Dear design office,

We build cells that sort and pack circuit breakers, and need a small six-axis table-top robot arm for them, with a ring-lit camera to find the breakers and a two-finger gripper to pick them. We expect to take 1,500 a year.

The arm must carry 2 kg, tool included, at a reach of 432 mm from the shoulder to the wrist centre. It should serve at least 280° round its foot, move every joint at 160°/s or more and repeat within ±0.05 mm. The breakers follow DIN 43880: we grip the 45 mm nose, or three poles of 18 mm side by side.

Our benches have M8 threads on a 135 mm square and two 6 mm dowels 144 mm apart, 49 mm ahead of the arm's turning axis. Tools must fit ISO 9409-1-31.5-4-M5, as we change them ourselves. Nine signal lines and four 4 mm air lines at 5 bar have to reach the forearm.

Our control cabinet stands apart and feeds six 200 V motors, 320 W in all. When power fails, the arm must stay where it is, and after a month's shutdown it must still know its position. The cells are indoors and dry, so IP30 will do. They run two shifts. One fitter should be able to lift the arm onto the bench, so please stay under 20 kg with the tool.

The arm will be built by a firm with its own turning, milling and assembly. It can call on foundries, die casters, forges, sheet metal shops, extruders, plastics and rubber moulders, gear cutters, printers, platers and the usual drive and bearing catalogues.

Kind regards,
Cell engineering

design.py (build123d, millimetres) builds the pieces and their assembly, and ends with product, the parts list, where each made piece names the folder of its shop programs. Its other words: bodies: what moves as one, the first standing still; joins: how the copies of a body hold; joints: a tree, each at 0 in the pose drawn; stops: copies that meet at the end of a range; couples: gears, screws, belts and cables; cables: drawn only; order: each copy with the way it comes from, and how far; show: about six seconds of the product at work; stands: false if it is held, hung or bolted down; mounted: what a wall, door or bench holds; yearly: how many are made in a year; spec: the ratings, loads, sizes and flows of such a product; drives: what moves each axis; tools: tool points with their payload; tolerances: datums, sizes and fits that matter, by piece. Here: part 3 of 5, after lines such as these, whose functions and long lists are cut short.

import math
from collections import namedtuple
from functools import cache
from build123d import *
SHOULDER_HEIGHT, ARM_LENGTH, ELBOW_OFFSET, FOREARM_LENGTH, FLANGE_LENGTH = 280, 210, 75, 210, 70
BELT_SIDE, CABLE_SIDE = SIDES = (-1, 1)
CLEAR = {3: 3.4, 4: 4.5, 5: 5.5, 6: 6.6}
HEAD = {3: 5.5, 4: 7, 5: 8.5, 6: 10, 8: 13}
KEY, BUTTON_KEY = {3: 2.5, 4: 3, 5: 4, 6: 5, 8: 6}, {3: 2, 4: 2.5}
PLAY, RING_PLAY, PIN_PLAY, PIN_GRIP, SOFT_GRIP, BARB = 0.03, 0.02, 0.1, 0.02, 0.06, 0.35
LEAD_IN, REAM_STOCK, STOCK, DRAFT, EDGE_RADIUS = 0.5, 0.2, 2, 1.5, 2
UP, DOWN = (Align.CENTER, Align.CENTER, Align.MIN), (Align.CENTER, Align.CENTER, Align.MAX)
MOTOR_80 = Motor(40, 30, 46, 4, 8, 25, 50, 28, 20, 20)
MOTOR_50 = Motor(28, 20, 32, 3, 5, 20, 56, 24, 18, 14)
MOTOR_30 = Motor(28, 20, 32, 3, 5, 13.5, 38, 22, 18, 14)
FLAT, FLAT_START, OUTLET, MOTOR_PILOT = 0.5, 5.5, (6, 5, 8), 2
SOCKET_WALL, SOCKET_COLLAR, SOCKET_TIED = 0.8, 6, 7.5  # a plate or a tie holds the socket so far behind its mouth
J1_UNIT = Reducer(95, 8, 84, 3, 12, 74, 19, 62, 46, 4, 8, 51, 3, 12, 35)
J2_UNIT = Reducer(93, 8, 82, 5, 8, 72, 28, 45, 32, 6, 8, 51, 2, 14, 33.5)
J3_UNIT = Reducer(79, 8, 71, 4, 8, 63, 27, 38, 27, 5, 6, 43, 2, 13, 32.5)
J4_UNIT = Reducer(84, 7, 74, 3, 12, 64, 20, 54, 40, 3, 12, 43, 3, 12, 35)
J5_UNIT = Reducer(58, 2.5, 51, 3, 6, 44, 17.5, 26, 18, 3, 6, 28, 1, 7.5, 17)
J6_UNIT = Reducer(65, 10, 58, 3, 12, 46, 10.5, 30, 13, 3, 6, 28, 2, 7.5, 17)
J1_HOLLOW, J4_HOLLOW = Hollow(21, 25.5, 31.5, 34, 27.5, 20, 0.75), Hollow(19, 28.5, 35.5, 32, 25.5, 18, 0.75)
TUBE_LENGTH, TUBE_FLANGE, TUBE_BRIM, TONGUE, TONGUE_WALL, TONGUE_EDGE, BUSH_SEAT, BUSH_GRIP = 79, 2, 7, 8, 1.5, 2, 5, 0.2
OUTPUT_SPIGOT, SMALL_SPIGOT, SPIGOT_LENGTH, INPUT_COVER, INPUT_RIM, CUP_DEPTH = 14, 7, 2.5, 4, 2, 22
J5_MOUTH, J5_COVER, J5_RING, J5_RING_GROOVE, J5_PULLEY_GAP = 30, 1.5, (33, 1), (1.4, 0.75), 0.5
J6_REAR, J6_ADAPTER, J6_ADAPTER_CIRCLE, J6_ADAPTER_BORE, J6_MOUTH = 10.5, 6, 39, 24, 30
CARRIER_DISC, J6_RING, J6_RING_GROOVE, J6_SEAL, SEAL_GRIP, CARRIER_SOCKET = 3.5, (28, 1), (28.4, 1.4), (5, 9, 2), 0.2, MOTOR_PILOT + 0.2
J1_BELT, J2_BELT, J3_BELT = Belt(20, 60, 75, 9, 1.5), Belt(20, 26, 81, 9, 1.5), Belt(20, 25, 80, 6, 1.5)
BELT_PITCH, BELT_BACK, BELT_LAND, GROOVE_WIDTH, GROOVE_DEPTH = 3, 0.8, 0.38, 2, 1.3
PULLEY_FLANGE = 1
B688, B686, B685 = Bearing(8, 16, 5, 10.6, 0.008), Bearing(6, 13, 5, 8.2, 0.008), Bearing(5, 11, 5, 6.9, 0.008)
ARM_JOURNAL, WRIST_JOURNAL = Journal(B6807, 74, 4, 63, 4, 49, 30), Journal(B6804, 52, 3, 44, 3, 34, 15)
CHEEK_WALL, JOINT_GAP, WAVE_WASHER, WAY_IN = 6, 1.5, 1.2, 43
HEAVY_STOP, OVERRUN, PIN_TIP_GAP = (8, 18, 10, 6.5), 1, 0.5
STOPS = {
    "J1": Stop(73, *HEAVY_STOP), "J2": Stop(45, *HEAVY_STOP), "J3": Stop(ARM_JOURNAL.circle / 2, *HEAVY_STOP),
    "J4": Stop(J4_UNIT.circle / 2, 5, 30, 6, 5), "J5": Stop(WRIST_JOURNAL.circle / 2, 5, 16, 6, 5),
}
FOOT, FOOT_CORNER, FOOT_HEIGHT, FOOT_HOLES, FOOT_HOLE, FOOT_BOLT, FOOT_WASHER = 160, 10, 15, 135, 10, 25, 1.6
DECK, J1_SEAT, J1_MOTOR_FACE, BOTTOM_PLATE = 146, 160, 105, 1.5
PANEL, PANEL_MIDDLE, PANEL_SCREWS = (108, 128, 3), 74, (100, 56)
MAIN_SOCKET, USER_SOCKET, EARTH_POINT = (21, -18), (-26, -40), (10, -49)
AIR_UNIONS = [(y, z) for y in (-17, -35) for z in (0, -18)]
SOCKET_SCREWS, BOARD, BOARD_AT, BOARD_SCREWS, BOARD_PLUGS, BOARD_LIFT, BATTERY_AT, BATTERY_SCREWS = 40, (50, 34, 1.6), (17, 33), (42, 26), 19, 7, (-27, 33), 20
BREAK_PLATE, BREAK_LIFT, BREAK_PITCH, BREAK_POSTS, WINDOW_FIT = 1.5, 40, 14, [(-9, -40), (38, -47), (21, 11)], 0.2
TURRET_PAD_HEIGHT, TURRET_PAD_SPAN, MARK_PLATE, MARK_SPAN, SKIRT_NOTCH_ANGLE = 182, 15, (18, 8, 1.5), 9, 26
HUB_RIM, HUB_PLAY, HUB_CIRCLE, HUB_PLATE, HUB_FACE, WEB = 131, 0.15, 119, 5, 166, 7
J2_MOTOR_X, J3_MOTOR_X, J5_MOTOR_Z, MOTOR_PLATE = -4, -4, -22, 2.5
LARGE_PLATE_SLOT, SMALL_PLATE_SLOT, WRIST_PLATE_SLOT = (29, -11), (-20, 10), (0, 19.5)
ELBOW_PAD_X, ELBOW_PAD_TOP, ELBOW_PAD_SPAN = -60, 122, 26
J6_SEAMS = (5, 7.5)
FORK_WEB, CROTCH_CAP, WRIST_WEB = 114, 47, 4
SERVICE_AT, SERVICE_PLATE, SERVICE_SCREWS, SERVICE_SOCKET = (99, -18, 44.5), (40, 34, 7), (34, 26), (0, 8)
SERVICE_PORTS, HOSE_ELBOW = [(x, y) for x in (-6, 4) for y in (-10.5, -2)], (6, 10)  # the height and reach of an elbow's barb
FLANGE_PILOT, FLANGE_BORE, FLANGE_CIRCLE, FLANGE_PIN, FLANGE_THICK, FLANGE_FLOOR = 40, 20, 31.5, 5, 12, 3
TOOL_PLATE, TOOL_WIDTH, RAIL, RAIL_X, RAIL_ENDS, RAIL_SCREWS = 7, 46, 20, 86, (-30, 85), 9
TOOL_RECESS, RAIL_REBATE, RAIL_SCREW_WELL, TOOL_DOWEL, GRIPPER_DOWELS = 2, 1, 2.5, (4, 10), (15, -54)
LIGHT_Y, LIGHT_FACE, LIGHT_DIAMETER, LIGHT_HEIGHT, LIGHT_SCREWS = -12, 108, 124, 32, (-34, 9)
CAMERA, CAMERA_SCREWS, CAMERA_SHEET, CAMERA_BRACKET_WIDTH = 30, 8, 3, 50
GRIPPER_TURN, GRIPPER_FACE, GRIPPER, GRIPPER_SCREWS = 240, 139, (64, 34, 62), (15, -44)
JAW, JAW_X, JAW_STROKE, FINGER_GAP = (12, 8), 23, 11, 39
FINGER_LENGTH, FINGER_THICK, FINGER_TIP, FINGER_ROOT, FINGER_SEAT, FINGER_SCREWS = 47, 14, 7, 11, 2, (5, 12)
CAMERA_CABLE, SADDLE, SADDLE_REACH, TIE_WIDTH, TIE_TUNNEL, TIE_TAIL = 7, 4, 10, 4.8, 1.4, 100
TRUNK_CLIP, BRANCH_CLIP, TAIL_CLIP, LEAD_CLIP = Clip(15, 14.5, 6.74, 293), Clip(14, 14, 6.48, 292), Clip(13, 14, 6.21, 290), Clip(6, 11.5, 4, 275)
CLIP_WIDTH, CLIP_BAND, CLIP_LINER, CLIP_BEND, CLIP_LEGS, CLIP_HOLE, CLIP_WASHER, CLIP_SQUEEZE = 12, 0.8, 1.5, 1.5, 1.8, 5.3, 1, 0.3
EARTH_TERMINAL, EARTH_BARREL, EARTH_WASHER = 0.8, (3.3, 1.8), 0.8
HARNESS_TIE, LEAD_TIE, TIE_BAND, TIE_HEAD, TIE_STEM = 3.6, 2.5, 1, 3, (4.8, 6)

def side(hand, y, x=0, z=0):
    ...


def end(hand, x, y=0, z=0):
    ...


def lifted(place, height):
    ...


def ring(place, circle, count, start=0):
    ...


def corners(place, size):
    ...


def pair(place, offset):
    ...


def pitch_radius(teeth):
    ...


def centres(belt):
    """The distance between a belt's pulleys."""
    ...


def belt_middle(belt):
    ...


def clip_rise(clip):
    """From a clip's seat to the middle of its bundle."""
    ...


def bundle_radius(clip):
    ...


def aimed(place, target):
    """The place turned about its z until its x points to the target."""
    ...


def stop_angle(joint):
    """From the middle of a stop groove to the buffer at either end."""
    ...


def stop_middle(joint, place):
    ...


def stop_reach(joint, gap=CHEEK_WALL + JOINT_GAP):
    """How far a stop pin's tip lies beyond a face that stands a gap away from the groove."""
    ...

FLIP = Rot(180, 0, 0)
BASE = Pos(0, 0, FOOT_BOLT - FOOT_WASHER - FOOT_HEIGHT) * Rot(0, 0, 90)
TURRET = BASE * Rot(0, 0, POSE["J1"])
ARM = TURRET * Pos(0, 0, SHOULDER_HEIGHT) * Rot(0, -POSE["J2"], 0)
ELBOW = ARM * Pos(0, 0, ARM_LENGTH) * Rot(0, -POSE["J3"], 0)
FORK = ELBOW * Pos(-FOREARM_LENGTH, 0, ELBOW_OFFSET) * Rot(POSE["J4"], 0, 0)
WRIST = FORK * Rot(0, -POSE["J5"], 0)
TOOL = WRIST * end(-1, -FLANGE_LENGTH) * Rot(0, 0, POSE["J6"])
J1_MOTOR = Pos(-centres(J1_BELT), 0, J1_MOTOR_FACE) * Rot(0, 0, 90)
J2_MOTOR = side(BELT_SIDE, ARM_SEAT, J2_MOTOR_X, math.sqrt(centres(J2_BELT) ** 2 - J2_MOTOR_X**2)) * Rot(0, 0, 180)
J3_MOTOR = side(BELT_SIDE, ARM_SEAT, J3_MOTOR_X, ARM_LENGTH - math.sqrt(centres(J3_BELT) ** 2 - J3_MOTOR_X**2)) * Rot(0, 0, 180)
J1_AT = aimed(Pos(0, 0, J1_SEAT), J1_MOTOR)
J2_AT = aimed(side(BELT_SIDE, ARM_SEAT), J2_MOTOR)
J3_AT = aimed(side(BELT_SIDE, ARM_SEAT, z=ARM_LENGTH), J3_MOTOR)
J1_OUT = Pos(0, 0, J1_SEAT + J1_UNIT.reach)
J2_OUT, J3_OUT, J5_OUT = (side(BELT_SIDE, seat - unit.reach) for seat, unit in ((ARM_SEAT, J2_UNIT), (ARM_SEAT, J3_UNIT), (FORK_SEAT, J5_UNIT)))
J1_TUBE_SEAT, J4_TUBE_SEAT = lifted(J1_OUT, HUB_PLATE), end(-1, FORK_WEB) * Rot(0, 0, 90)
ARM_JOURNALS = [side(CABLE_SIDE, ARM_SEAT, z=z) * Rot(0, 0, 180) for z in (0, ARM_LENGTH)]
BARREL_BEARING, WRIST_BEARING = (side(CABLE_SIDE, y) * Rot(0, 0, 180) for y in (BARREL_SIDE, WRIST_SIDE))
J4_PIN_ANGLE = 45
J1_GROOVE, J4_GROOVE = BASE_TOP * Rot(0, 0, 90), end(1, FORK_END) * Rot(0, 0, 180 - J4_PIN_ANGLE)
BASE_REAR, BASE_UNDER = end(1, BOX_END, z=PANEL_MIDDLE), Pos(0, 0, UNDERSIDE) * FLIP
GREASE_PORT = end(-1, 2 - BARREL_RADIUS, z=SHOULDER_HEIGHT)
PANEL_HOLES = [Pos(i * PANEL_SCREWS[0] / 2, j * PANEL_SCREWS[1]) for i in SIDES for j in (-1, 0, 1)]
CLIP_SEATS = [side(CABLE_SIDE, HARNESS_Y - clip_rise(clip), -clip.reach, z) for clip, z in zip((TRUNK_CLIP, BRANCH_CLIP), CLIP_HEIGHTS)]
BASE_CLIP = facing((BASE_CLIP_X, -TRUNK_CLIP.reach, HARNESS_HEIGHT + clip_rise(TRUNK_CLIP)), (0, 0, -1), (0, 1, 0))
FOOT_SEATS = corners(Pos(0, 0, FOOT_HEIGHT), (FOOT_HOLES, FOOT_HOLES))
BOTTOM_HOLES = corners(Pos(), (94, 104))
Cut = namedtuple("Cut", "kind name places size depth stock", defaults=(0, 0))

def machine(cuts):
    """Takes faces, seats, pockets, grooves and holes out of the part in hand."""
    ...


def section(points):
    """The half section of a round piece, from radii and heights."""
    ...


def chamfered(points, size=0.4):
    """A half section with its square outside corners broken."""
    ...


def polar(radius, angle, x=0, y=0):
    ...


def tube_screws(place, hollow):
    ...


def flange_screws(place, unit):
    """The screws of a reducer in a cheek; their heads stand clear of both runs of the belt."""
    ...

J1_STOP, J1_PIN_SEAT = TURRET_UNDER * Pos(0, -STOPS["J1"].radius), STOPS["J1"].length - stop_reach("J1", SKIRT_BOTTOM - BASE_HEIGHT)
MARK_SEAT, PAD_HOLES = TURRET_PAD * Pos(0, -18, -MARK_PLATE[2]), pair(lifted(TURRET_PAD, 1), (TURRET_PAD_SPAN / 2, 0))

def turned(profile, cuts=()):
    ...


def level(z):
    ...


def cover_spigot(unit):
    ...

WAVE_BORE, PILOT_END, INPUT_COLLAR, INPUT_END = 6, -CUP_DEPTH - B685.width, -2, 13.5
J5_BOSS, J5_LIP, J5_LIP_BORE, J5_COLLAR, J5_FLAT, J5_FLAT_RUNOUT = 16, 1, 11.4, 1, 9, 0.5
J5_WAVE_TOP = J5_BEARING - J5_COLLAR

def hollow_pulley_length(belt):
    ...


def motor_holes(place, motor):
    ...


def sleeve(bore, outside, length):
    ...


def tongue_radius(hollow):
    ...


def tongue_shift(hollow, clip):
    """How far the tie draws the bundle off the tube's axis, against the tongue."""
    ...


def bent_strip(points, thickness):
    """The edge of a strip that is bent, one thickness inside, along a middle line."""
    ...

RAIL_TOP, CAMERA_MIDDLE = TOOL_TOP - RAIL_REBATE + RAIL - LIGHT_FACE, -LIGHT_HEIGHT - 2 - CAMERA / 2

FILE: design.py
CAMERA_BRACKET_LINE = [(10, RAIL_TOP + CAMERA_SHEET / 2), (-(CAMERA + CAMERA_SHEET) / 2, RAIL_TOP + CAMERA_SHEET / 2), (-(CAMERA + CAMERA_SHEET) / 2, -LIGHT_HEIGHT - CAMERA_SHEET / 2), (-42, -LIGHT_HEIGHT - CAMERA_SHEET / 2)]
CAMERA_BRACKET_HOLES = [
    Cut("drill", "rail screw holes", pair(level(RAIL_TOP + CAMERA_SHEET), (0, RAIL_SCREWS)), CLEAR[4], CAMERA_SHEET),
    Cut("drill", "camera screw holes", pair(end(-1, -CAMERA / 2 - CAMERA_SHEET, z=CAMERA_MIDDLE), (CAMERA_SCREWS, 0)), CLEAR[3], CAMERA_SHEET),
    Cut("drill", "light screw holes", pair(Pos(LIGHT_SCREWS[0], 0, -LIGHT_HEIGHT - CAMERA_SHEET) * FLIP, (0, LIGHT_SCREWS[1])), CLEAR[3], CAMERA_SHEET),
]


def make_camera_bracket():
    with BuildPart() as bracket:
        extrude(Plane.XZ * bent_strip(CAMERA_BRACKET_LINE, CAMERA_SHEET), CAMERA_BRACKET_WIDTH / 2, both=True)
        machine(CAMERA_BRACKET_HOLES)
    return bracket.part


# ---- Bought units


def tapped(places, size, depth):
    """Tapped holes of a bought unit."""
    return Cut("drill", "threads", places, size, depth)


def motor_threads(motor):
    return tapped(motor_holes(Pos(), motor), motor.screw, 2 * motor.screw + 1)


def outlets(motor):
    """The middles of the outlets of the power lead and the encoder lead."""
    x, y, z = motor.frame / 2 + OUTLET[0] / 2 - 1, OUTLET[1] / 2, OUTLET[2] / 2
    return Pos(x, y, -7 - z), Pos(x - 0.5, -y, -motor.winding - motor.brake - 1 - z)


def motor_stator(motor):
    with BuildPart() as stator:
        with BuildSketch():
            RectangleRounded(motor.frame, motor.frame, motor.screw)
        extrude(amount=-motor.winding)
        Cylinder(motor.pilot / 2, MOTOR_PILOT, align=UP)
        with Locations(outlets(motor)[0]):
            Box(*OUTLET)
        Hole(motor.shaft / 2 + 0.03)
        with Locations((0, 0, -7)):
            Cylinder(motor.rotor / 2 + 0.3, motor.winding - 10, align=DOWN, mode=Mode.SUBTRACT)
        machine([motor_threads(motor)])
    return stator.part


def connector(kind):
    """Socket and plug, mated; the socket's mouth lies on z = 0 and the plug stands above it."""
    top = kind.height / 2 + SOCKET_WALL
    with BuildPart() as mated:
        Box(kind.width + 2 * SOCKET_WALL, 2 * top, kind.length / 2, align=DOWN)
        with BuildSketch() as face:
            Rectangle(kind.width, kind.height)
            chamfer(face.vertices().sort_by(Axis((0, 0, 0), (1, 1, 0)))[0], 1.2)  # key
        extrude(amount=kind.length / 2)
        with BuildSketch(Plane.YZ):  # latch and catch
            Polygon((top - 1, 5), (top - 1, 3.5), (top + 0.8, 3.5), (top + 0.8, -3), (top, -0.5), (top, -3.5), (top + 0.8, -5), (top + 1.6, -5), (top + 1.6, 5), align=None)
        extrude(amount=1.5, both=True)
        with GridLocations(kind.pitch, kind.pitch, *kind.rows):
            Box(kind.pitch / 2, kind.pitch / 2, kind.length, mode=Mode.SUBTRACT)
    return mated.part


def panel_connector(kind):
    """Its socket snaps into a plate's window, between a collar and two barbs."""
    top, back = kind.height / 2 + SOCKET_WALL, -SOCKET_COLLAR - BREAK_PLATE - 0.1
    with BuildPart() as mated:
        add(connector(kind))
        for outline, width in (
            ([(top - 0.5, 0.8 - SOCKET_COLLAR), (top - 0.5, -SOCKET_COLLAR), (top + 1, -SOCKET_COLLAR), (top + 1, 0.8 - SOCKET_COLLAR)], kind.width),
            ([(top - 0.2, back), (top - 0.2, back - 2.2), (top + WINDOW_FIT / 2 + BARB, back)], 3),
        ):
            with BuildSketch(Plane.YZ):
                Polygon(*outline, align=None)
                mirror(about=Plane.YZ)
            extrude(amount=width / 2, both=True)
    return mated.part


def motor_rotor(motor):
    with BuildPart() as rotor:
        with Locations((0, 0, motor.shaft_length)):
            Cylinder(motor.shaft / 2, motor.shaft_length + motor.winding + motor.brake + 6, align=DOWN)
        chamfer(rotor.edges().sort_by(Axis.Z)[-1], 0.3)
        with Locations((motor.shaft / 2, 0, FLAT_START)):
            Box(2 * FLAT, motor.shaft, motor.shaft_length, align=UP, mode=Mode.SUBTRACT)
        for z, diameter, length in ((7.1, motor.rotor, motor.winding - 10.2), (motor.winding + 2, motor.frame - 8, 2), (motor.winding + motor.brake + 5, motor.frame - 10, 1)):  # magnets, brake disc, code disc
            with Locations((0, 0, -z)):
                Cylinder(diameter / 2, length, align=DOWN)
    return rotor.part


def motor_brake(motor):
    rim, bore, top = motor.frame / 2 - 0.3, motor.shaft / 2 + 0.03, -motor.winding
    return turned([(rim - 3, top), (rim, top), (rim, top - motor.brake), (bore, top - motor.brake), (bore, top - 4.2), (rim - 3, top - 4.2)])


def motor_encoder(motor):
    rim, top = motor.frame / 2 - 0.6, -motor.winding - motor.brake
    with BuildPart() as encoder:
        revolve(section([(rim - 2, top), (rim, top), (rim, top - motor.encoder + 2), (rim - 2, top - motor.encoder), (0, top - motor.encoder), (0, top - 7), (rim - 2, top - 7)]), Axis.Z)
        with Locations(outlets(motor)[1]):
            Box(*OUTLET)
    return encoder.part


def race(unit, gap):
    """The crossed rollers' track, as radius and depth under the output face."""
    radius, middle = max(unit.body / 2 - 5, unit.output / 2) - PLAY / 2 + gap, (unit.lip + unit.disc) / 2
    return [(radius, unit.lip), (radius, middle - 2), (radius + 2, middle), (radius, middle + 2), (radius, unit.disc + 4 * gap)]


def heights(unit, way, points):
    """Depths under the output face as heights over the unit's seat; way is where the output looks."""
    return [(radius, way * (unit.reach - depth)) for radius, depth in points]


def reducer_housing(unit, way, outside, cuts):
    """Circular spline and outer bearing ring."""
    teeth = unit.teeth / 2
    inside = race(unit, 0.05) + [(teeth + 1, unit.disc + 0.2), (teeth + 1, unit.cup - 5.5), (teeth + 0.05, unit.cup - 5.5), (teeth + 0.05, unit.cup + 0.3)]
    return turned(chamfered(heights(unit, way, inside) + outside, 0.3), cuts)


def flange_holes(unit, start):
    return Cut("drill", "flange holes", ring(level(unit.thick), unit.circle, unit.screws, start), CLEAR[unit.screw], unit.thick)


def output_threads(unit, way):
    face = level(way * unit.reach) * (Pos() if way > 0 else FLIP)
    return tapped(ring(face, unit.output_circle, unit.output_screws), unit.output_screw, 2 * unit.output_screw)


def reducer_output(unit, way, middle):
    """Inner bearing ring and flexspline cup."""
    teeth = unit.teeth / 2
    rim = [((unit.output - PLAY) / 2, depth) for depth in (0, unit.lip)][: 1 + (unit.body / 2 - 5 > unit.output / 2)]
    cup = [(teeth, unit.disc), (teeth, unit.cup), (teeth - 0.5, unit.cup), (teeth - 0.5, unit.disc)]
    return turned(heights(unit, way, rim + race(unit, 0) + cup + middle), [output_threads(unit, way)])


def wave_plug(unit, hub):
    """The wave generator's cam and thin ball bearing."""
    return [(hub, unit.cup - 5.5), (unit.teeth / 2 - 0.55, unit.cup - 5.5), (unit.teeth / 2 - 0.55, unit.cup), (hub, unit.cup)]


def spigot(diameter):
    radius = (diameter - PLAY) / 2
    return [(0, -SPIGOT_LENGTH), (radius - 0.4, -SPIGOT_LENGTH), (radius, 0.4 - SPIGOT_LENGTH), (radius, 0)]


def with_d_bore(profile, bore, flat):
    with BuildPart() as piece:
        revolve(section(profile), Axis.Z)
        with BuildSketch():
            Circle(bore / 2)
            split(bisect_by=Plane.YZ.offset(bore / 2 - flat), keep=Keep.BOTTOM)
        extrude(amount=40, both=True, mode=Mode.SUBTRACT)
    return piece.part


def hollow_housing(unit, hollow):
    body, flange, shaft = (unit.body - PLAY) / 2, unit.flange / 2, hollow.bore / 2 + 2.05
    outside = [(shaft, unit.reach - unit.cup - 0.3), (shaft, -hollow.depth), (body, -hollow.depth), (body, 0), (flange, 0), (flange, unit.thick), (body, unit.thick), (body, unit.reach - unit.lip)]
    pin = [Cut("drill", "pin hole", ring(level(unit.thick), unit.circle, 1, J4_PIN_ANGLE), STOPS["J4"].pin + PIN_PLAY, unit.thick)]  # the J4 unit is ordered with it
    return reducer_housing(unit, 1, outside, [flange_holes(unit, 0)] + pin * (unit is J4_UNIT))


def hollow_output(unit, hollow):
    return reducer_output(unit, 1, [(hollow.bore / 2 + 2.05, unit.disc), (hollow.bore / 2 + 2.05, 0)])


def input_threads(hollow):
    return tapped(ring(level(-hollow.end) * FLIP, hollow.circle, 6), 3, 5)


def hollow_input(unit, hollow):
    bore, shaft = hollow.bore / 2, hollow.bore / 2 + 2
    hub = [(shaft, -hollow.depth - 0.4), (hollow.hub / 2, -hollow.depth - 0.4), (hollow.hub / 2, -hollow.end), (bore, -hollow.end)]
    return turned(heights(unit, 1, [(bore, 1), (shaft, 1)] + wave_plug(unit, shaft)) + hub, [input_threads(hollow)])


def open_housing(unit):
    body, flange, mouth = (unit.body - PLAY) / 2, unit.flange / 2, cover_spigot(unit) / 2
    gland = [(mouth + 2, unit.thick), (mouth + 2, unit.thick - 1.15), (mouth + 4, unit.thick - 1.15), (mouth + 4, unit.thick)]
    outside = [(mouth, unit.thick - 2.2), (mouth, unit.thick), *gland, (flange, unit.thick), (flange, 0), (body, 0), (body, unit.lip - unit.reach)]
    return reducer_housing(unit, -1, outside, [flange_holes(unit, 90)])


def open_output(unit, pilot=OUTPUT_SPIGOT):
    seat, floor = B685.outside / 2, unit.disc - B685.width - 0.4
    return reducer_output(unit, -1, [(seat, unit.disc), (seat, floor), (seat - 1, floor), (seat - 1, floor - 1), (0, floor - 1)] + spigot(pilot))


def open_wave_generator(unit):
    top = unit.reach + unit.thick - 4
    return with_d_bore(heights(unit, -1, [(0, top - 11), (7, top - 11), *wave_plug(unit, 7), (7, top), (WAVE_BORE / 2 + 0.1, top), (WAVE_BORE / 2 + 0.1, top - 2.5), (0, top - 2.5)]), WAVE_BORE, FLAT - 0.1)


def o_ring(bore, cord):
    with BuildPart() as seal:
        Torus((bore + cord) / 2, cord / 2)
    return seal.part


def make_j6_shaft_seal():
    """Its lip looks toward the grease."""
    lip, rim, width = (J6_SEAL[0] - SEAL_GRIP) / 2, (J6_SEAL[1] + SEAL_GRIP) / 2, J6_SEAL[2]
    return turned([(lip + 0.7, 0), (rim, 0), (rim, width - 0.3), (rim - 0.2, width), (rim - 0.8, width), (rim - 0.8, 0.7), (lip + 1, 0.7), (lip + 0.5, width - 0.2), (lip, width - 0.4)])


def make_j5_reducer_housing():
    unit, body, mouth, groove, (width, depth) = J5_UNIT, (J5_UNIT.body - PLAY) / 2, J5_MOUTH / 2, J5_RING[0] / 2, J5_RING_GROOVE
    gland = [(groove, unit.thick), (groove, unit.thick - depth), (groove + width, unit.thick - depth), (groove + width, unit.thick)]
    outside = [(mouth, unit.cup + 0.3 - unit.reach), (mouth, unit.thick), *gland, (unit.flange / 2, unit.thick), (unit.flange / 2, 0), (body, 0), (body, unit.lip - unit.reach)]
    return reducer_housing(unit, -1, outside, [flange_holes(unit, 90)])


def make_j5_wave_generator():
    """The floor of its dish lies against the shaft's collar."""
    unit, dish, relief, floor = J5_UNIT, J5_BOSS / 2 + 0.5, WAVE_BORE / 2 + 0.1, J5_UNIT.reach + J5_WAVE_TOP
    hub = [(0, unit.disc + 0.5), (5, unit.disc + 0.5), *wave_plug(unit, 5)[:-1]]
    dished = [(dish, unit.cup), (dish, floor), (relief, floor), (relief, floor - 2 * J5_FLAT_RUNOUT), (0, floor - 2 * J5_FLAT_RUNOUT)]
    return with_d_bore(heights(unit, -1, hub + dished), WAVE_BORE, FLAT - 0.1)


J6_REAR_THREADS = tapped(ring(level(-J6_REAR) * FLIP, J6_ADAPTER_CIRCLE, 2, 90), 3, 6)

def make_j6_reducer_housing():
    unit, body, mouth, collar = J6_UNIT, (J6_UNIT.body - PLAY) / 2, J6_MOUTH / 2, FLANGE_PILOT / 2 + 0.5
    seams = [(unit.flange / 2 - depth, z + step) for z in J6_SEAMS for depth, step in ((0, -0.4), (0.4, 0), (0, 0.4))]
    outside = [
        (mouth, unit.reach - unit.cup - 0.3), (mouth, 0.8 - J6_REAR), (mouth + 0.3, -J6_REAR), (body, -J6_REAR), (body, 0), (unit.flange / 2, 0), *seams, (unit.flange / 2, unit.thick),
        (25.5, unit.thick), (25.5, 16.5), (collar, 16.5), (collar, unit.reach - unit.lip),
    ]
    return reducer_housing(unit, 1, outside, [flange_holes(unit, 0), J6_REAR_THREADS])


def make_j6_wave_generator():
    """It stops on the end of the motor's flat, and comes out through the housing's mouth with the motor."""
    shoulder = J6_UNIT.reach + J6_REAR + J6_ADAPTER - FLAT_START
    return with_d_bore(heights(J6_UNIT, 1, [(0, J6_UNIT.cup - 5.5), *wave_plug(J6_UNIT, 6)[1:], (6, shoulder), (0, shoulder)]), MOTOR_30.shaft + PLAY, FLAT)


def make_j6_reducer_output():
    return reducer_output(J6_UNIT, 1, [(0, J6_UNIT.disc)] + spigot(SMALL_SPIGOT))


def pulley_thread(teeth, belt, bore):
    return tapped([end(1, pitch_radius(teeth), z=belt_middle(belt))], 3, pitch_radius(teeth) - bore / 2 + FLAT + 0.1)


def pulley(teeth, belt, bore, flanges=2):
    """With one flange, the belt slides on over its open end."""
    tip, low, high = pitch_radius(teeth) - BELT_LAND, belt.boss + PULLEY_FLANGE, belt.boss + PULLEY_FLANGE + belt.width + 1
    boss = [(5.2, 0), (5.2, belt.boss)] if belt.boss else []
    outer_end = [(tip + 2, high), (tip + 2, high + PULLEY_FLANGE), (bore / 2, high + PULLEY_FLANGE)] if flanges == 2 else [(bore / 2, high)]
    profile = [(bore / 2, 0), *boss, (tip + 2, belt.boss), (tip + 2, low), (tip, low), (tip, high), *outer_end]
    return turned(profile, [Cut("teeth", "belt teeth", [level(high)], teeth, high - low), pulley_thread(teeth, belt, bore)])


def toothed_belt(belt):
    """Round the reducer's pulley at the origin and the motor's on x; the teeth in mesh are left off"""
    span, big, small = centres(belt), pitch_radius(belt.reducer), pitch_radius(belt.motor)
    wrap = math.degrees(math.acos((big - small) / span))
    with BuildPart() as loop:
        with BuildSketch():
            for out, mode in ((BELT_BACK, Mode.ADD), (-BELT_LAND, Mode.SUBTRACT)):
                with BuildLine():
                    CenterArc((0, 0), big + out, wrap, 360 - 2 * wrap)
                    CenterArc((span, 0), small + out, -wrap, 2 * wrap)
                    runs = [Line(polar(big + out, hand * wrap), polar(small + out, hand * wrap, span)) for hand in SIDES]
                make_face(mode=mode)
            with Locations(*[run @ (s / run.length) for run in runs for s in range(2 * BELT_PITCH + 1, int(run.length) - 2 * BELT_PITCH, BELT_PITCH)]):
                Circle(0.9)
        extrude(amount=belt.width / 2, both=True)
    return loop.part


def raceway(bearing, gap):
    """The inner ring's groove, in which the balls hold the outer ring."""
    radius, middle, depth = bearing.shoulder / 2 + gap, bearing.width / 2, (bearing.shoulder - bearing.bore) / 5
    return [(radius, middle + 1.5 * depth), (radius - depth, middle + depth / 2), (radius - depth, middle - depth / 2), (radius, middle - 1.5 * depth)]


def inner_ring(bearing):
    bore, shoulder, width = bearing.bore / 2, bearing.shoulder / 2, bearing.width
    return turned([(shoulder, 0), (bore, 0), (bore, width), (shoulder, width), *raceway(bearing, 0)])


def outer_ring(bearing):
    """With its seals; the room of the balls is drawn solid"""
    seal, land, outside, width = bearing.shoulder / 2 + PLAY, (bearing.outside + bearing.bore - bearing.shoulder) / 2, bearing.outside / 2, bearing.width
    return turned([(seal, 0.3), (land, 0.3), (land, 0), (outside, 0), (outside, width), (land, width), (land, width - 0.3), (seal, width - 0.3), *raceway(bearing, PLAY)])


def wave_washer(bearing):
    """Its crests stand a little into the seat's floor and the outer ring that they press on."""
    strip, squeeze, radius = 0.4, 0.15, bearing.outside / 2
    waves = [(k * (radius - 1) / 2, (k % 2) * (WAVE_WASHER + 2 * squeeze - strip) - squeeze) for k in range(-3, 4)]
    with BuildPart() as washer:
        with BuildSketch(Plane.XZ):
            with BuildLine():
                faces = [Spline(*[(x, z + lift) for x, z in waves], tangents=[(1, 0)] * len(waves)) for lift in (0, strip)]
                for at in (0, 1):
                    Line(faces[0] @ at, faces[1] @ at)
            make_face()
        extrude(amount=radius, both=True)
        Cylinder(radius - 0.15, 4 * WAVE_WASHER, mode=Mode.INTERSECT)
        Hole(radius - 2)
    return washer.part


def pin(diameter, length):
    return turned(chamfered([(0, 0), (diameter / 2, 0), (diameter / 2, length), (0, length)], 0.1 * diameter))


@cache
def cap_screw(size, length):
    """ISO 4762."""
    with BuildPart() as screw:
        Cylinder(size / 2, length, align=DOWN)
        chamfer(screw.edges().sort_by(Axis.Z)[0], min(0.12 * size, 0.6))
        Cylinder(HEAD[size] / 2, size, align=UP)
        chamfer(screw.edges().sort_by(Axis.Z)[-1], 0.09 * size)
        with BuildSketch(Plane.XY.offset(size)):
            RegularPolygon(KEY[size] / 2, 6, major_radius=False)
        extrude(amount=-0.55 * size, mode=Mode.SUBTRACT)
    return screw.part


def button_screw(size, length):
    """ISO 7380."""
    head = [(0.95 * size, 0), (0.95 * size, 0.08 * size), (0.86 * size, 0.22 * size), (0.39 * size, 0.55 * size), (0, 0.55 * size)]
    with BuildPart() as screw:
        revolve(section([(0, -length), (0.38 * size, -length), (size / 2, 0.12 * size - length), (size / 2, 0), *head]), Axis.Z)
        with BuildSketch(Plane.XY.offset(0.55 * size)):
            RegularPolygon(BUTTON_KEY[size] / 2, 6, major_radius=False)
        extrude(amount=-0.35 * size, mode=Mode.SUBTRACT)
    return screw.part


def set_screw(size, length):
    """ISO 4026."""
    with BuildPart() as screw:
        Cylinder(size / 2, length, align=DOWN)
        chamfer(screw.edges().sort_by(Axis.Z)[0], 0.12 * size)
        with BuildSketch():
            RegularPolygon(size / 4, 6, major_radius=False)
        extrude(amount=-0.39 * length, mode=Mode.SUBTRACT)
    return screw.part


def make_crotch_cap():
    rim = CROTCH_CAP / 2 + 0.35
    return turned(chamfered([(0, 2.5), (rim - 2, 2.5), (rim - 2, 0), (rim, 0), (rim, 4), (0, 4)]))


def cable_bush(journal):
    seat, length = journal.bore / 2, journal.thick + CHEEK_WALL + JOINT_GAP + journal.bearing.width
    return turned(chamfered([(seat - 1, -length - 1.5), (seat - 0.2, -length - 1.5), (seat + BARB, -length - 0.1), (seat, -length - 0.1), (seat, 0), (seat + 3, 0), (seat + 3, 1), (seat + 0.5, 1), (seat - 1, -0.5)], 0.3))


def tube_bush(hollow):
    """It is pushed over the free end of a cable tube, and its round lip hides the edge."""
    bore, seat, lip = hollow.tube / 2 - hollow.wall, (hollow.tube - BUSH_GRIP) / 2, 1.25
    with BuildPart() as bush:
        with BuildSketch(Plane.XZ):
            with BuildLine():
                Polyline((bore, -lip), (bore, 0), (seat, 0), (seat, BUSH_SEAT - LEAD_IN), (seat + LEAD_IN, BUSH_SEAT), (bore + 2 * lip, BUSH_SEAT), (bore + 2 * lip, -lip))
                ThreePointArc((bore + 2 * lip, -lip), (bore + lip, -2 * lip), (bore, -lip))
            make_face()
        revolve(axis=Axis.Z)
    return bush.part


def taut(rounds, out):
    """The outline of a band that lies so far outside circles (x, y, radius) and is drawn tight."""
    farthest = [max(rounds, key=lambda circle: Vector(*circle[:2]).dot(Vector(*polar(1, k + 0.5))) + circle[2]) for k in range(360)]
    touched = [circle for circle, before in zip(farthest, farthest[-1:] + farthest) if circle != before]
    spans = list(zip(touched, touched[1:] + touched[:1]))
    leaves = [math.degrees(math.atan2(b[1] - a[1], b[0] - a[0]) - math.acos((a[2] - b[2]) / math.dist(a[:2], b[:2]))) for a, b in spans]
    with BuildSketch() as outline:
        with BuildLine():
            if not spans:
                CenterArc(rounds[0][:2], rounds[0][2] + out, 0, 360)
            for (a, b), before, after in zip(spans, leaves[-1:] + leaves, leaves):
                if a[2] + out:
                    CenterArc(a[:2], a[2] + out, before, (after - before) % 360)
                Line(polar(a[2] + out, after, *a[:2]), polar(b[2] + out, after, *b[:2]))
        make_face()
    return outline.sketch


def drawn_tie(rounds, width=HARNESS_TIE, stem=False):
    """A cable tie round a bundle along z, with its head toward x; a stem on the head is pushed into a hole."""
    reach = max(x + radius for x, _, radius in rounds)
    under_head = [y for x, y, radius in rounds if x + radius > reach - 0.01]
    with BuildPart() as tie:
        extrude(taut(rounds, TIE_BAND), width / 2, both=True)
        with Locations(end(1, reach, sum(under_head) / len(under_head))):
            Box(5, width + 1, TIE_BAND + TIE_HEAD, align=UP)
            if stem:
                add(pin(TIE_STEM[0] + BUSH_GRIP, TIE_BAND + TIE_HEAD + TIE_STEM[1]))
        extrude(taut(rounds, 0), width, both=True, mode=Mode.SUBTRACT)
    return tie.part


def harness_tie(hollow, clip):
    """It draws the bundle against the tongue of a cable tube."""
    radius = tongue_radius(hollow)
    rounds = [(tongue_shift(hollow, clip), 0, bundle_radius(clip)), *[(TONGUE_EDGE, hand * math.sqrt(radius**2 - TONGUE_EDGE**2), 0) for hand in SIDES]]
    with BuildPart() as tie:
        with Locations((radius + 2, 0)):
            Box(TIE_BAND + TIE_HEAD, 5, HARNESS_TIE, align=UP)
        for out, mode in ((TIE_BAND, Mode.ADD), (0, Mode.SUBTRACT)):
            with BuildSketch():
                Circle(radius + out)
                split(bisect_by=Plane.YZ.offset(TONGUE_EDGE))
                add(taut(rounds, 0.9 * out))
            extrude(amount=HARNESS_TIE, dir=(0, 0, 1), mode=mode)
    return tie.part


def stop_pin(joint):
    return pin(STOPS[joint].pin, STOPS[joint].length)


def stop_buffer(joint):
    return pin(STOPS[joint].groove, STOPS[joint].depth - 0.2)


def make_board_standoff():
    return sleeve(3, 4.2 + SOFT_GRIP, BOARD_LIFT + PANEL[2])


STANDOFF_THREADS = tapped([FLIP, level(BREAK_LIFT)], 3, 8)


def make_plate_standoff():
    with BuildPart() as standoff:
        with BuildSketch():
            RegularPolygon(5.5 / 2, 6, major_radius=False)
        extrude(amount=BREAK_LIFT)
        machine([STANDOFF_THREADS])
    return standoff.part


def make_main_socket():
    with BuildPart() as socket:
        with BuildSketch():
            RectangleRounded(SOCKET_SCREWS + 8, SOCKET_SCREWS + 8, 4)
        extrude(amount=3)
        revolve(section([(0, -14), (17, -14), (17, 1), (22, 1), (22, 21), (21, 22), (19.5, 22), (19.5, 12), (0, 12)]), Axis.Z)
        with Locations(*corners(Pos(), (SOCKET_SCREWS, SOCKET_SCREWS))):
            Hole(CLEAR[3] / 2)
        with Locations(*ring(level(12), 30, 20), *ring(level(12), 20, 14), *ring(level(12), 10, 7)):
            Cylinder(0.6, 6, align=UP)
        with Locations((0, 19, 12)):  # key
            Box(2.5, 2.5, 8, align=UP)
    return socket.part


def bulkhead(thread, bore, inside, outside):
    """A fitting that a nut holds in the panel."""
    with BuildPart() as fitting:
        with BuildSketch():
            RegularPolygon(thread / 2 + 1.5, 6, major_radius=False)
        extrude(amount=4)
        revolve(section([(0, -inside), (thread / 2, -inside), (thread / 2, outside - 3), (thread / 2 - 1.5, outside - 3), (thread / 2 - 1.5, outside - 1.5), (thread / 2, outside - 1.5), (thread / 2, outside), (0, outside)]), Axis.Z)
        with Locations((0, 0, outside)):
            Hole(bore / 2, outside if bore > 5 else None)
    return fitting.part


def nut(thread, height=3):
    with BuildPart() as piece:
        with BuildSketch():
            RegularPolygon(thread / 2 + 1.5, 6, major_radius=False)
            Circle(thread / 2, mode=Mode.SUBTRACT)
        extrude(amount=height)
    return piece.part


def make_hose_nipple():
    with BuildPart() as nipple:
        with BuildSketch():
            RegularPolygon(3.5, 6, major_radius=False)
        extrude(amount=3)
        revolve(section([(0, -3), (2.5, -3), (2.5, 2), (1.4, 2), (1.4, 5.5), (1.8, 5.5), (1.3, 8), (0, 8)]), Axis.Z)
        Hole(0.9)
    return nipple.part


def make_hose_elbow():
    """Its body swivels on a hollow screw, and its barb lies along x."""
    height, reach = HOSE_ELBOW
    with BuildPart() as elbow:
        revolve(section([(0, -3), (2.5, -3), (2.5, 0), (3.5, 0), (3.5, height + 2.5), (3, height + 3), (0, height + 3)]), Axis.Z)
        with Locations(end(1, 0, z=height)):
            add(turned([(0, 0), (1.4, 0), (1.4, reach - 2.5), (1.8, reach - 2.5), (1.3, reach), (0, reach)]))
            Cylinder(0.9, reach, align=UP, mode=Mode.SUBTRACT)
        with Locations((0, 0, height + 1.1)):
            Cylinder(1, height + 5, align=DOWN, mode=Mode.SUBTRACT)
        with BuildSketch(Plane.XY.offset(height + 3)):
            RegularPolygon(KEY[3] / 2, 6, major_radius=False)
        extrude(amount=-1.2, mode=Mode.SUBTRACT)
    return elbow.part


def make_port_plug():
    with BuildPart() as plug:
        revolve(section(chamfered([(0, -3), (2.5, -3), (2.5, 0), (3.75, 0), (3.75, 2.5), (0, 2.5)])), Axis.Z)
        with BuildSketch(Plane.XY.offset(2.5)):
            RegularPolygon(KEY[3] / 2, 6, major_radius=False)
        extrude(amount=-2, mode=Mode.SUBTRACT)
    return plug.part


def make_service_socket():
    with BuildPart() as socket:
        for size, height, mode in (((20, 8, 2.5), -SERVICE_PLATE[2] - 2, Mode.ADD), ((23, 10, 2.5), 3, Mode.ADD), ((18, 6, 2), 3, Mode.SUBTRACT)):
            with BuildSketch():
                RectangleRounded(*size)
            extrude(amount=height, mode=mode)
        with BuildSketch(Plane.XZ):  # barbs under the plate
            Polygon(*[(hand * x, -SERVICE_PLATE[2] - z) for hand in SIDES for x, z in ((10 + BARB, 0.1), (9.5, 2))[::hand]], align=None)
        extrude(amount=1.4, both=True)
        with GridLocations(3, 2.6, 5, 2):
            Hole(0.5, 4)
    return socket.part


BARREL_HEIGHT = EARTH_BARREL[0] / 2 + 0.2


def make_earth_terminal():
    """Its barrel takes one wire."""
    with BuildPart() as terminal:
        with BuildSketch():
            Circle(4)
            Rectangle(13, EARTH_BARREL[0], align=(Align.MIN, Align.CENTER))
            Circle(2.15, mode=Mode.SUBTRACT)
        extrude(amount=EARTH_TERMINAL)
        with Locations(end(1, 7, z=BARREL_HEIGHT)):
            add(sleeve(EARTH_BARREL[1], EARTH_BARREL[0], 6))
    return terminal.part


BATTERY_THREADS = tapped(pair(FLIP, (0, BATTERY_SCREWS / 2)), 3, 8)


def make_battery_pack():
    with BuildPart() as pack:
        Box(31, 30, 18, align=UP)
        fillet(pack.edges().filter_by(Axis.Y).group_by(Axis.Z)[-1], 7)
        machine([BATTERY_THREADS])
    return pack.part


def clip_band(clip):
    """The bundle runs along y above the origin, and the screw stands toward x."""
    radius, bend, upper = clip_rise(clip) - CLIP_BAND / 2, CLIP_BEND + CLIP_BAND / 2, CLIP_LEGS - CLIP_BAND / 2
    fall = math.degrees(math.asin((clip_rise(clip) - upper - bend) / (radius + bend)))
    heel, tip = polar(radius + bend, -fall, 0, clip_rise(clip)), clip.reach + CLIP_WIDTH / 2
    with BuildPart() as band:
        with BuildLine(Plane.XZ) as path:
            Line((tip, CLIP_BAND / 2), (0, CLIP_BAND / 2))
            CenterArc((0, clip_rise(clip)), radius, -90, -270 - fall)
            CenterArc(heel, bend, 180 - fall, 90 + fall)
            Line((heel[0], upper), (tip, upper))
        with BuildSketch(Plane(end(-1, tip, z=CLIP_BAND / 2))):
            Rectangle(CLIP_WIDTH, CLIP_BAND)
        sweep(path=path.line)
        with Locations((clip.reach, 0)):
            Hole(CLIP_HOLE / 2)
        fillet(band.edges().filter_by(Axis.Z).group_by(Axis.X)[-1], 0.4 * CLIP_WIDTH)
    return band.part


def clip_liner(clip):
    """A rubber channel that grips the band's edges; the screw presses its lips flat on the seat."""
    with BuildPart() as liner:
        with BuildSketch(Plane.YZ) as channel:
            with Locations((0, CLIP_LINER / 2)):
                Rectangle(CLIP_WIDTH + 2.4, CLIP_LINER + 2 * CLIP_BAND)
            with Locations((0, CLIP_BAND / 2)):
                Rectangle(CLIP_WIDTH + 0.1, CLIP_BAND + 0.1, mode=Mode.SUBTRACT)
            with Locations((0, -0.5)):
                Rectangle(CLIP_WIDTH - 4, 1.2, mode=Mode.SUBTRACT)
        extrude(amount=clip.run)
        revolve(channel.sketch, Axis((0, 0, clip_rise(clip)), (0, 1, 0)), clip.arc)
        split(bisect_by=Plane.XY)
    return liner.part


def make_tie_saddle():
    """The cable lies along y over its bridge, and its screws stand beside."""
    edge = CAMERA_CABLE / 2
    with BuildPart() as saddle:
        with BuildSketch():
            with Locations((-edge, 0)):
                RectangleRounded(SADDLE_REACH + edge + 5, ELBOW_PAD_SPAN + 10, 3, align=(Align.MIN, Align.CENTER))
            with Locations((edge + 1, 0)):
                Rectangle(2, TIE_WIDTH + 0.4, mode=Mode.SUBTRACT)
            with Locations(*pair(Pos(SADDLE_REACH, 0), (0, ELBOW_PAD_SPAN / 2))):
                Circle(CLEAR[4] / 2, mode=Mode.SUBTRACT)
        extrude(amount=SADDLE)
        Box(CAMERA_CABLE + 2, TIE_WIDTH + 0.4, TIE_TUNNEL, align=UP, mode=Mode.SUBTRACT)
    return saddle.part


def make_cable_tie():
    middle = SADDLE + CAMERA_CABLE / 2
    with BuildPart() as tie:
        with BuildSketch(Plane.XZ):
            with Locations((0, middle)):
                Rectangle(1, TIE_TAIL, align=(Align.CENTER, Align.MIN))
                Rectangle(5, 9, align=(Align.CENTER, Align.MIN))
                for band, mode in ((1, Mode.ADD), (0, Mode.SUBTRACT)):
                    Circle(CAMERA_CABLE / 2 + band, mode=mode)
                    Rectangle(CAMERA_CABLE + 2 * band, middle - TIE_TUNNEL + band, align=(Align.CENTER, Align.MAX), mode=mode)
        extrude(amount=TIE_WIDTH / 2, both=True)
    return tie.part


SLOT_NUT_THREAD = tapped([level(1.3)], 4, 4.9)


def make_slot_nut():
    with BuildPart() as nut:
        with BuildSketch(Plane.XZ):
            Polygon((-5.2, 0), (-5.2, -1), (-2.7, -3.6), (2.7, -3.6), (5.2, -1), (5.2, 0), (2.9, 0), (2.9, 1.3), (-2.9, 1.3), (-2.9, 0), align=None)
        extrude(amount=6, both=True)
        machine([SLOT_NUT_THREAD])
    return nut.part


CAMERA_THREADS = tapped(pair(end(-1, -CAMERA / 2, z=CAMERA_MIDDLE), (CAMERA_SCREWS, 0)), 3, 6)
LIGHT_THREADS = tapped(pair(Pos(LIGHT_SCREWS[0], 0, -LIGHT_HEIGHT) * FLIP, (0, LIGHT_SCREWS[1])), 3, 6)
GRIPPER_THREADS = tapped(pair(side(-1, GRIPPER[1] / 2, z=GRIPPER_SCREWS[1]), (GRIPPER_SCREWS[0], 0)), 5, 11)
GRIPPER_PORTS = tapped([end(hand, hand * GRIPPER[0] / 2, z=7 - GRIPPER[2]) for hand in SIDES], 5, 5)
GRIPPER_PIN_HOLES = Cut("drill", "dowel holes", pair(side(-1, GRIPPER[1] / 2, z=GRIPPER_DOWELS[1]), (GRIPPER_DOWELS[0], 0)), TOOL_DOWEL[0] + PLAY, 5)
GRIPPER_PIN_SLOT = Cut("pocket", "the second dowel hole is oblong", GRIPPER_PIN_HOLES.places[1:], (TOOL_DOWEL[0] + 1, GRIPPER_PIN_HOLES.size, TOOL_DOWEL[0] / 2), GRIPPER_PIN_HOLES.depth)


def make_camera():
    with BuildPart() as camera:
        with Locations((0, 0, CAMERA_MIDDLE)):
            Box(CAMERA, CAMERA, CAMERA)
        fillet(camera.edges().filter_by(Axis.Z), 2)
        front = CAMERA_MIDDLE + CAMERA / 2
        revolve(section([(0, front), (12.5, front), (12.5, front + 6), (14, front + 7), (14, -5), (12, -5), (11, -8), (0, -7)]), Axis.Z)  # lens
        machine([CAMERA_THREADS])
    return camera.part


def make_ring_light_housing():
    rim, back = LIGHT_DIAMETER / 2, -LIGHT_HEIGHT
    return turned([(15, back), (rim - 9, back), (rim, back + 9), (rim, -1), (rim - 1, 0), (rim - 4, 0), (rim - 4, -3), (rim - 6, -3), (rim - 6, back + 10), (rim - 9, back + 7), (17, back + 7), (17, -3), (15, -3)], [LIGHT_THREADS])


def make_ring_light_leds():
    with BuildPart() as board:
        with Locations((0, 0, 7 - LIGHT_HEIGHT)):
            Cylinder(LIGHT_DIAMETER / 2 - 10, 1.6, align=UP)
        Hole(18)
        with Locations(*ring(level(8.6 - LIGHT_HEIGHT), 88, 24), *ring(level(8.6 - LIGHT_HEIGHT), 56, 16)):
            Box(5, 5, 1.6, align=UP)
    return board.part


def make_ring_light_diffuser():
    return turned([(0, -3), (LIGHT_DIAMETER / 2 - 4, -3), (LIGHT_DIAMETER / 2 - 4, 0), (0, 0)], [Cut("drill", "lens opening", [Pos()], 22, 3)])


RACK_END = 29
RACK_LENGTH = 2 * RACK_END - JAW_STROKE


def make_gripper_body():
    with BuildPart() as body:
        Box(*GRIPPER, align=DOWN)
        chamfer(body.edges().filter_by(Axis.Z), 2)
        with Locations(*[(0, hand * GRIPPER[1] / 2, -14) for hand in SIDES]):  # step of the guide rail
            Box(GRIPPER[0], 3, 2, mode=Mode.SUBTRACT)
        with Locations((0, 0, -3)):  # guide of the two racks
            Box(2 * RACK_END, 20.1, 7.1, align=DOWN, mode=Mode.SUBTRACT)
        Box(2 * RACK_END + 2, 8.2, 8, mode=Mode.SUBTRACT)
        machine([GRIPPER_THREADS, GRIPPER_PORTS, GRIPPER_PIN_HOLES._replace(places=GRIPPER_PIN_HOLES.places[:1]), GRIPPER_PIN_SLOT])
    return body.part


JAW_THREADS = tapped([end(1, JAW_X + JAW[0] / 2, z=z) for z in FINGER_SCREWS], 3, 8)


def make_gripper_jaw():
    with BuildPart() as jaw:
        with Locations((RACK_END - RACK_LENGTH / 2, 5.25, -3.05)):
            Box(RACK_LENGTH, 9.5, 7, align=DOWN)
        with Locations((JAW_X, 2.25, -4)):
            Box(JAW[0], 3.5, 2, align=UP)
        with Locations((JAW_X, 0, -2.4)):
            Box(*JAW, 18.6, align=UP)
        machine([JAW_THREADS])
    return jaw.part


# ---- Where each copy stands, and on which body

LINKS = {"base": BASE, "turret": TURRET, "upper arm": ARM, "elbow": ELBOW, "forearm": FORK, "wrist": WRIST, "flange": TOOL}
CARRIERS = {"J1": "base", "J2": "upper arm", "J3": "upper arm", "J4": "elbow", "J5": "forearm", "J6": "wrist", "left": "flange", "right": "flange"}
PLACES, SCREWS, EARTH_RINGS = {}, {}, {}
CLIPS = {"Harness clip": TRUNK_CLIP, "Upper harness clip": BRANCH_CLIP, "Elbow harness clip": TAIL_CLIP, "J6 lead clip": LEAD_CLIP}


def frame(body):
    return LINKS[body] if body in LINKS else LINKS[CARRIERS[body.split()[0]]]


def stands(name, body, *places):
    PLACES.setdefault(name, []).extend((body, frame(body) * place) for place in places or [Pos()])


def screwed(name, body, size, length, places, grip=0):
    SCREWS[name] = size, length
    stands(name, body, *[lifted(place, grip) for place in places])


def motor_stands(joint, kind, motor, place, grip=MOTOR_PLATE):
    for part in ("stator", "brake", "encoder"):
        stands(f"{kind} {part}", CARRIERS[joint], place)
    stands(f"{kind} rotor", f"{joint} rotor", place)
    screwed(f"{joint} motor screw", CARRIERS[joint], motor.screw, 2 * motor.screw + 2, motor_holes(place, motor), grip)


def pulley_stands(name, body, place, belt, bore):
    stands(name, body, place)
    stands("Pulley set screw", body, place * end(1, bore / 2 - FLAT + 4, z=belt_middle(belt)))


def belt_stands(joint, belt, place, motor, motor_place):
    """The belt in its plane, and the motor's pulley in line with it."""
    stands(f"{joint} belt", CARRIERS[joint], place)
    pulley_stands(f"{joint} motor pulley", f"{joint} rotor", lifted(motor_place, (motor_place.inverse() * place).position.Z - belt_middle(belt)), belt, motor.shaft)


def bearing_stands(name, outer_body, inner_body, place):
    PLACES.setdefault(f"{name} outer ring", []).append((outer_body, place))
    PLACES.setdefault(f"{name} inner ring", []).append((inner_body, place))


def buffers_stand(joint, body, place):
    stop = STOPS[joint]
    stands("Stop buffer" if stop[1:] == HEAVY_STOP else "Wrist stop buffer", body, *[stop_middle(joint, place) * Rot(0, 0, hand * stop_angle(joint)) * Pos(stop.radius, 0, -stop.depth) for hand in SIDES])


def tube_stands(joint, body, place, hollow):
    stands(f"{joint} cable tube", body, place)
    screwed("Cable tube screw", body, 3, 6, tube_screws(place, hollow), TUBE_FLANGE)
    stands(f"{joint} tube bush", body, lifted(place, -TUBE_LENGTH))
    stands(f"{joint} harness tie", body, lifted(place, TUBE_FLANGE + TONGUE - HARNESS_TIE - 1))


def earth_stands(name, body, place, turns):
    """One ring terminal for each wire, fanned out under a lock washer. Gives the place of the screw's head."""
    EARTH_RINGS[name] = [(body, lifted(place, k * EARTH_TERMINAL) * Rot(0, 0, turn)) for k, turn in enumerate(turns)]
    stands("Earth terminal", body, *[seat for _, seat in EARTH_RINGS[name]])
    stands("Earth washer", body, lifted(place, len(turns) * EARTH_TERMINAL))
    return lifted(place, len(turns) * EARTH_TERMINAL + EARTH_WASHER)


def clip_stands(name, body, place):
    """A clip whose screw stands at the place, with its loop toward x."""
    for part in (name, f"{name} liner"):
        stands(part, body, place * Pos(CLIPS[name].reach, 0) * Rot(0, 0, 180))
    stands("Harness clip washer", body, lifted(place, CLIP_LEGS))
    screwed("Harness clip screw", body, 5, 8, [place], CLIP_LEGS + CLIP_WASHER)


def support_stands(joint, kind, journal, cheek, cheek_place, barrel, barrel_place):
    stands(f"{kind} journal", cheek, cheek_place)
    screwed(f"{joint} journal screw", cheek, journal.screw, 2 * journal.screw + 2, ring(cheek_place, journal.circle, 4, 45), journal.thick)
    stands(f"{kind} cable bush", cheek, lifted(cheek_place, journal.thick))
    stands("J5 stop pin" if joint == "J5" else "Stop pin", cheek, cheek_place * Pos(STOPS[joint].radius, 0, -stop_reach(joint)))
    bearing_stands(f"{kind} bearing", barrel, cheek, frame(barrel) * lifted(barrel_place, -journal.bearing.width))
    stands(f"{kind} wave washer", barrel, lifted(barrel_place, -journal.bearing.width - WAVE_WASHER))
    buffers_stand(joint, barrel, barrel_place)


def hollow_drive_stands(joint, unit, hollow, belt, place, moved, output, motor, motor_place):
    carrier, hub = CARRIERS[joint], lifted(place, -hollow.end) * FLIP
    stands(f"{joint} reducer housing", carrier, place)
    stands(f"{joint} reducer output", moved, lifted(output, -unit.reach))
    stands(f"{joint} wave generator", f"{joint} input", place)
    stands(f"{joint} hollow pulley", f"{joint} input", hub)
    screwed(f"{joint} pulley screw", f"{joint} input", 3, hollow_pulley_length(belt) + 4, ring(hub, hollow.circle, 6), hollow_pulley_length(belt))
    belt_stands(joint, belt, lifted(aimed(place, motor_place), (belt.width + 1) / 2 - hollow.end - hollow_pulley_length(belt)), motor, motor_place)


def open_drive_stands(joint, unit, belt, place, held, output, motor, motor_place):
    mouth = lifted(place, unit.thick)
    stands(f"{joint} reducer housing", "upper arm", place)
    stands(f"{joint} reducer output", held, lifted(output, unit.reach))
    stands(f"{joint} wave generator", f"{joint} input", place)
    stands("Input shaft", f"{joint} input", mouth)
    bearing_stands("Pilot bearing", held, f"{joint} input", ARM * lifted(mouth, -CUP_DEPTH - B685.width))
    bearing_stands("Input bearing", "upper arm", f"{joint} input", ARM * lifted(mouth, -2))
    stands(f"{joint} O-ring", "upper arm", lifted(mouth, -0.575))
    stands(f"{joint} input cover", "upper arm", mouth)
    screwed(f"{joint} reducer screw", "upper arm", unit.screw, INPUT_RIM + unit.thick + CHEEK_WALL, flange_screws(mouth, unit), INPUT_RIM)
    screwed(f"{joint} output screw", held, unit.output_screw, 16, ring(output * FLIP, unit.output_circle, unit.output_screws), WEB)
    pulley_stands(f"{joint} input pulley", f"{joint} input", lifted(mouth, B688.width - 2), belt, B688.bore)
    belt_stands(joint, belt, lifted(mouth, B688.width - 2 + belt_middle(belt)), motor, motor_place)


# Base and J1
PANEL_OUT, PANEL_IN = lifted(BASE_REAR, PANEL[2]), BASE_REAR
BOARD_PLACE = lifted(PANEL_IN * Pos(*BOARD_AT) * FLIP, BOARD_LIFT)
stands("Base", "base")
stands("Foot washer", "base", *FOOT_SEATS)
screwed("Foot bolt", "base", 8, FOOT_BOLT, FOOT_SEATS, FOOT_WASHER)
stands("Bottom plate", "base", BASE_UNDER)
screwed("Bottom plate screw", "base", 3, 8, [BASE_UNDER * p for p in BOTTOM_HOLES], BOTTOM_PLATE)
stands("Rear panel", "base", BASE_REAR)
screwed("Rear panel screw", "base", 3, 8, [PANEL_OUT * p for p in PANEL_HOLES])
stands("Main socket", "base", PANEL_OUT * Pos(*MAIN_SOCKET))
screwed("Main socket screw", "base", 3, 6, corners(PANEL_OUT * Pos(*MAIN_SOCKET), (SOCKET_SCREWS, SOCKET_SCREWS)), 3)
stands("Signal socket", "base", PANEL_OUT * Pos(*USER_SOCKET))
stands("Signal socket nut", "base", PANEL_IN * Pos(*USER_SOCKET) * FLIP)
stands("Air union", "base", *[PANEL_OUT * Pos(*at) for at in AIR_UNIONS])
stands("Air union nut", "base", *[PANEL_IN * Pos(*at) * FLIP for at in AIR_UNIONS])
EARTH_NUT, EARTH_STUD = 3.2, PANEL_OUT * Pos(*EARTH_POINT)  # the cell's earth lug goes between the two outer washers
screwed("Earth stud", "base", 4, 16, [earth_stands("panel", "base", PANEL_IN * Pos(*EARTH_POINT) * FLIP, [0])])
stands("Earth washer", "base", *[lifted(EARTH_STUD, EARTH_NUT + k * EARTH_WASHER) for k in range(2)])
stands("Earth nut", "base", EARTH_STUD, lifted(EARTH_STUD, EARTH_NUT + 2 * EARTH_WASHER))
BREAK_FRONT = lifted(PANEL_IN, -BREAK_LIFT - BREAK_PLATE)
stands("Plate standoff", "base", *[PANEL_IN * Pos(*at) * FLIP for at in BREAK_POSTS])
screwed("Standoff screw", "base", 3, 8, [PANEL_OUT * Pos(*at) for at in BREAK_POSTS])
stands("Connector plate", "base", BREAK_FRONT)
screwed("Connector plate screw", "base", 3, 6, [BREAK_FRONT * Pos(*at) * FLIP for at in BREAK_POSTS])
stands("Board standoff", "base", *corners(PANEL_OUT * Pos(*BOARD_AT) * FLIP, BOARD_SCREWS))
stands("Battery board", "base", BOARD_PLACE)
screwed("Board screw", "base", 3, 8, corners(BOARD_PLACE, BOARD_SCREWS), BOARD[2])
stands("Battery pack", "base", PANEL_IN * Pos(*BATTERY_AT) * FLIP)
screwed("Battery screw", "base", 3, 10, pair(PANEL_OUT * Pos(*BATTERY_AT), (0, BATTERY_SCREWS / 2)))
hollow_drive_stands("J1", J1_UNIT, J1_HOLLOW, J1_BELT, J1_AT, "turret", J1_OUT, MOTOR_80, J1_MOTOR)
screwed("J1 reducer screw", "base", 3, 16, ring(J1_AT, J1_UNIT.circle, J1_UNIT.screws), J1_UNIT.thick)
motor_stands("J1", "80 W motor", MOTOR_80, J1_MOTOR)
stands("Large motor plate", "base", J1_MOTOR)
screwed("J1 plate screw", "base", 5, 10, [p * FLIP for p in pair(J1_MOTOR, LARGE_PLATE_SLOT)])
buffers_stand("J1", "base", J1_GROOVE)
clip_stands("Harness clip", "base", BASE_CLIP)

# Turret
SHOULDER = Pos(0, 0, SHOULDER_HEIGHT)
stands("Turret", "turret")
stands("Turret plug", "turret", GREASE_PORT)
stands("Zero mark plate", "turret", MARK_SEAT)
screwed("Zero mark screw", "turret", 3, 6, pair(MARK_SEAT, (MARK_SPAN / 2, 0)), MARK_PLATE[2])
screwed("Turret pad screw", "turret", 4, 6, PAD_HOLES)
stands("Turret hub", "turret", J1_OUT)
tube_stands("J1", "turret", J1_TUBE_SEAT, J1_HOLLOW)

screwed("J1 output screw", "turret", J1_UNIT.output_screw, 10, ring(J1_OUT, J1_UNIT.output_circle, J1_UNIT.output_screws), HUB_PLATE)
screwed("Turret screw", "turret", 5, 12, ring(level(HUB_FACE) * FLIP, HUB_CIRCLE, 6), HUB_PLATE)
stands("Stop pin", "turret", lifted(J1_STOP, -J1_PIN_SEAT))

# Upper arm with J2 and J3
stands("Upper arm", "upper arm")
open_drive_stands("J2", J2_UNIT, J2_BELT, J2_AT, "turret", SHOULDER * J2_OUT, MOTOR_80, J2_MOTOR)
open_drive_stands("J3", J3_UNIT, J3_BELT, J3_AT, "elbow", J3_OUT, MOTOR_50, J3_MOTOR)
support_stands("J2", "Arm", ARM_JOURNAL, "upper arm", ARM_JOURNALS[0], "turret", SHOULDER * BARREL_BEARING)
support_stands("J3", "Arm", ARM_JOURNAL, "upper arm", ARM_JOURNALS[1], "elbow", BARREL_BEARING)
motor_stands("J2", "80 W motor", MOTOR_80, J2_MOTOR)
motor_stands("J3", "50 W motor", MOTOR_50, J3_MOTOR)
stands("Large motor plate", "upper arm", J2_MOTOR)
stands("J3 motor plate", "upper arm", J3_MOTOR)
screwed("J2 plate screw", "upper arm", 5, 10, pair(J2_MOTOR, LARGE_PLATE_SLOT), MOTOR_PLATE)
screwed("J3 plate screw", "upper arm", 3, 8, pair(J3_MOTOR, SMALL_PLATE_SLOT), MOTOR_PLATE)
clip_stands("Harness clip", "upper arm", CLIP_SEATS[0])
clip_stands("Upper harness clip", "upper arm", CLIP_SEATS[1])
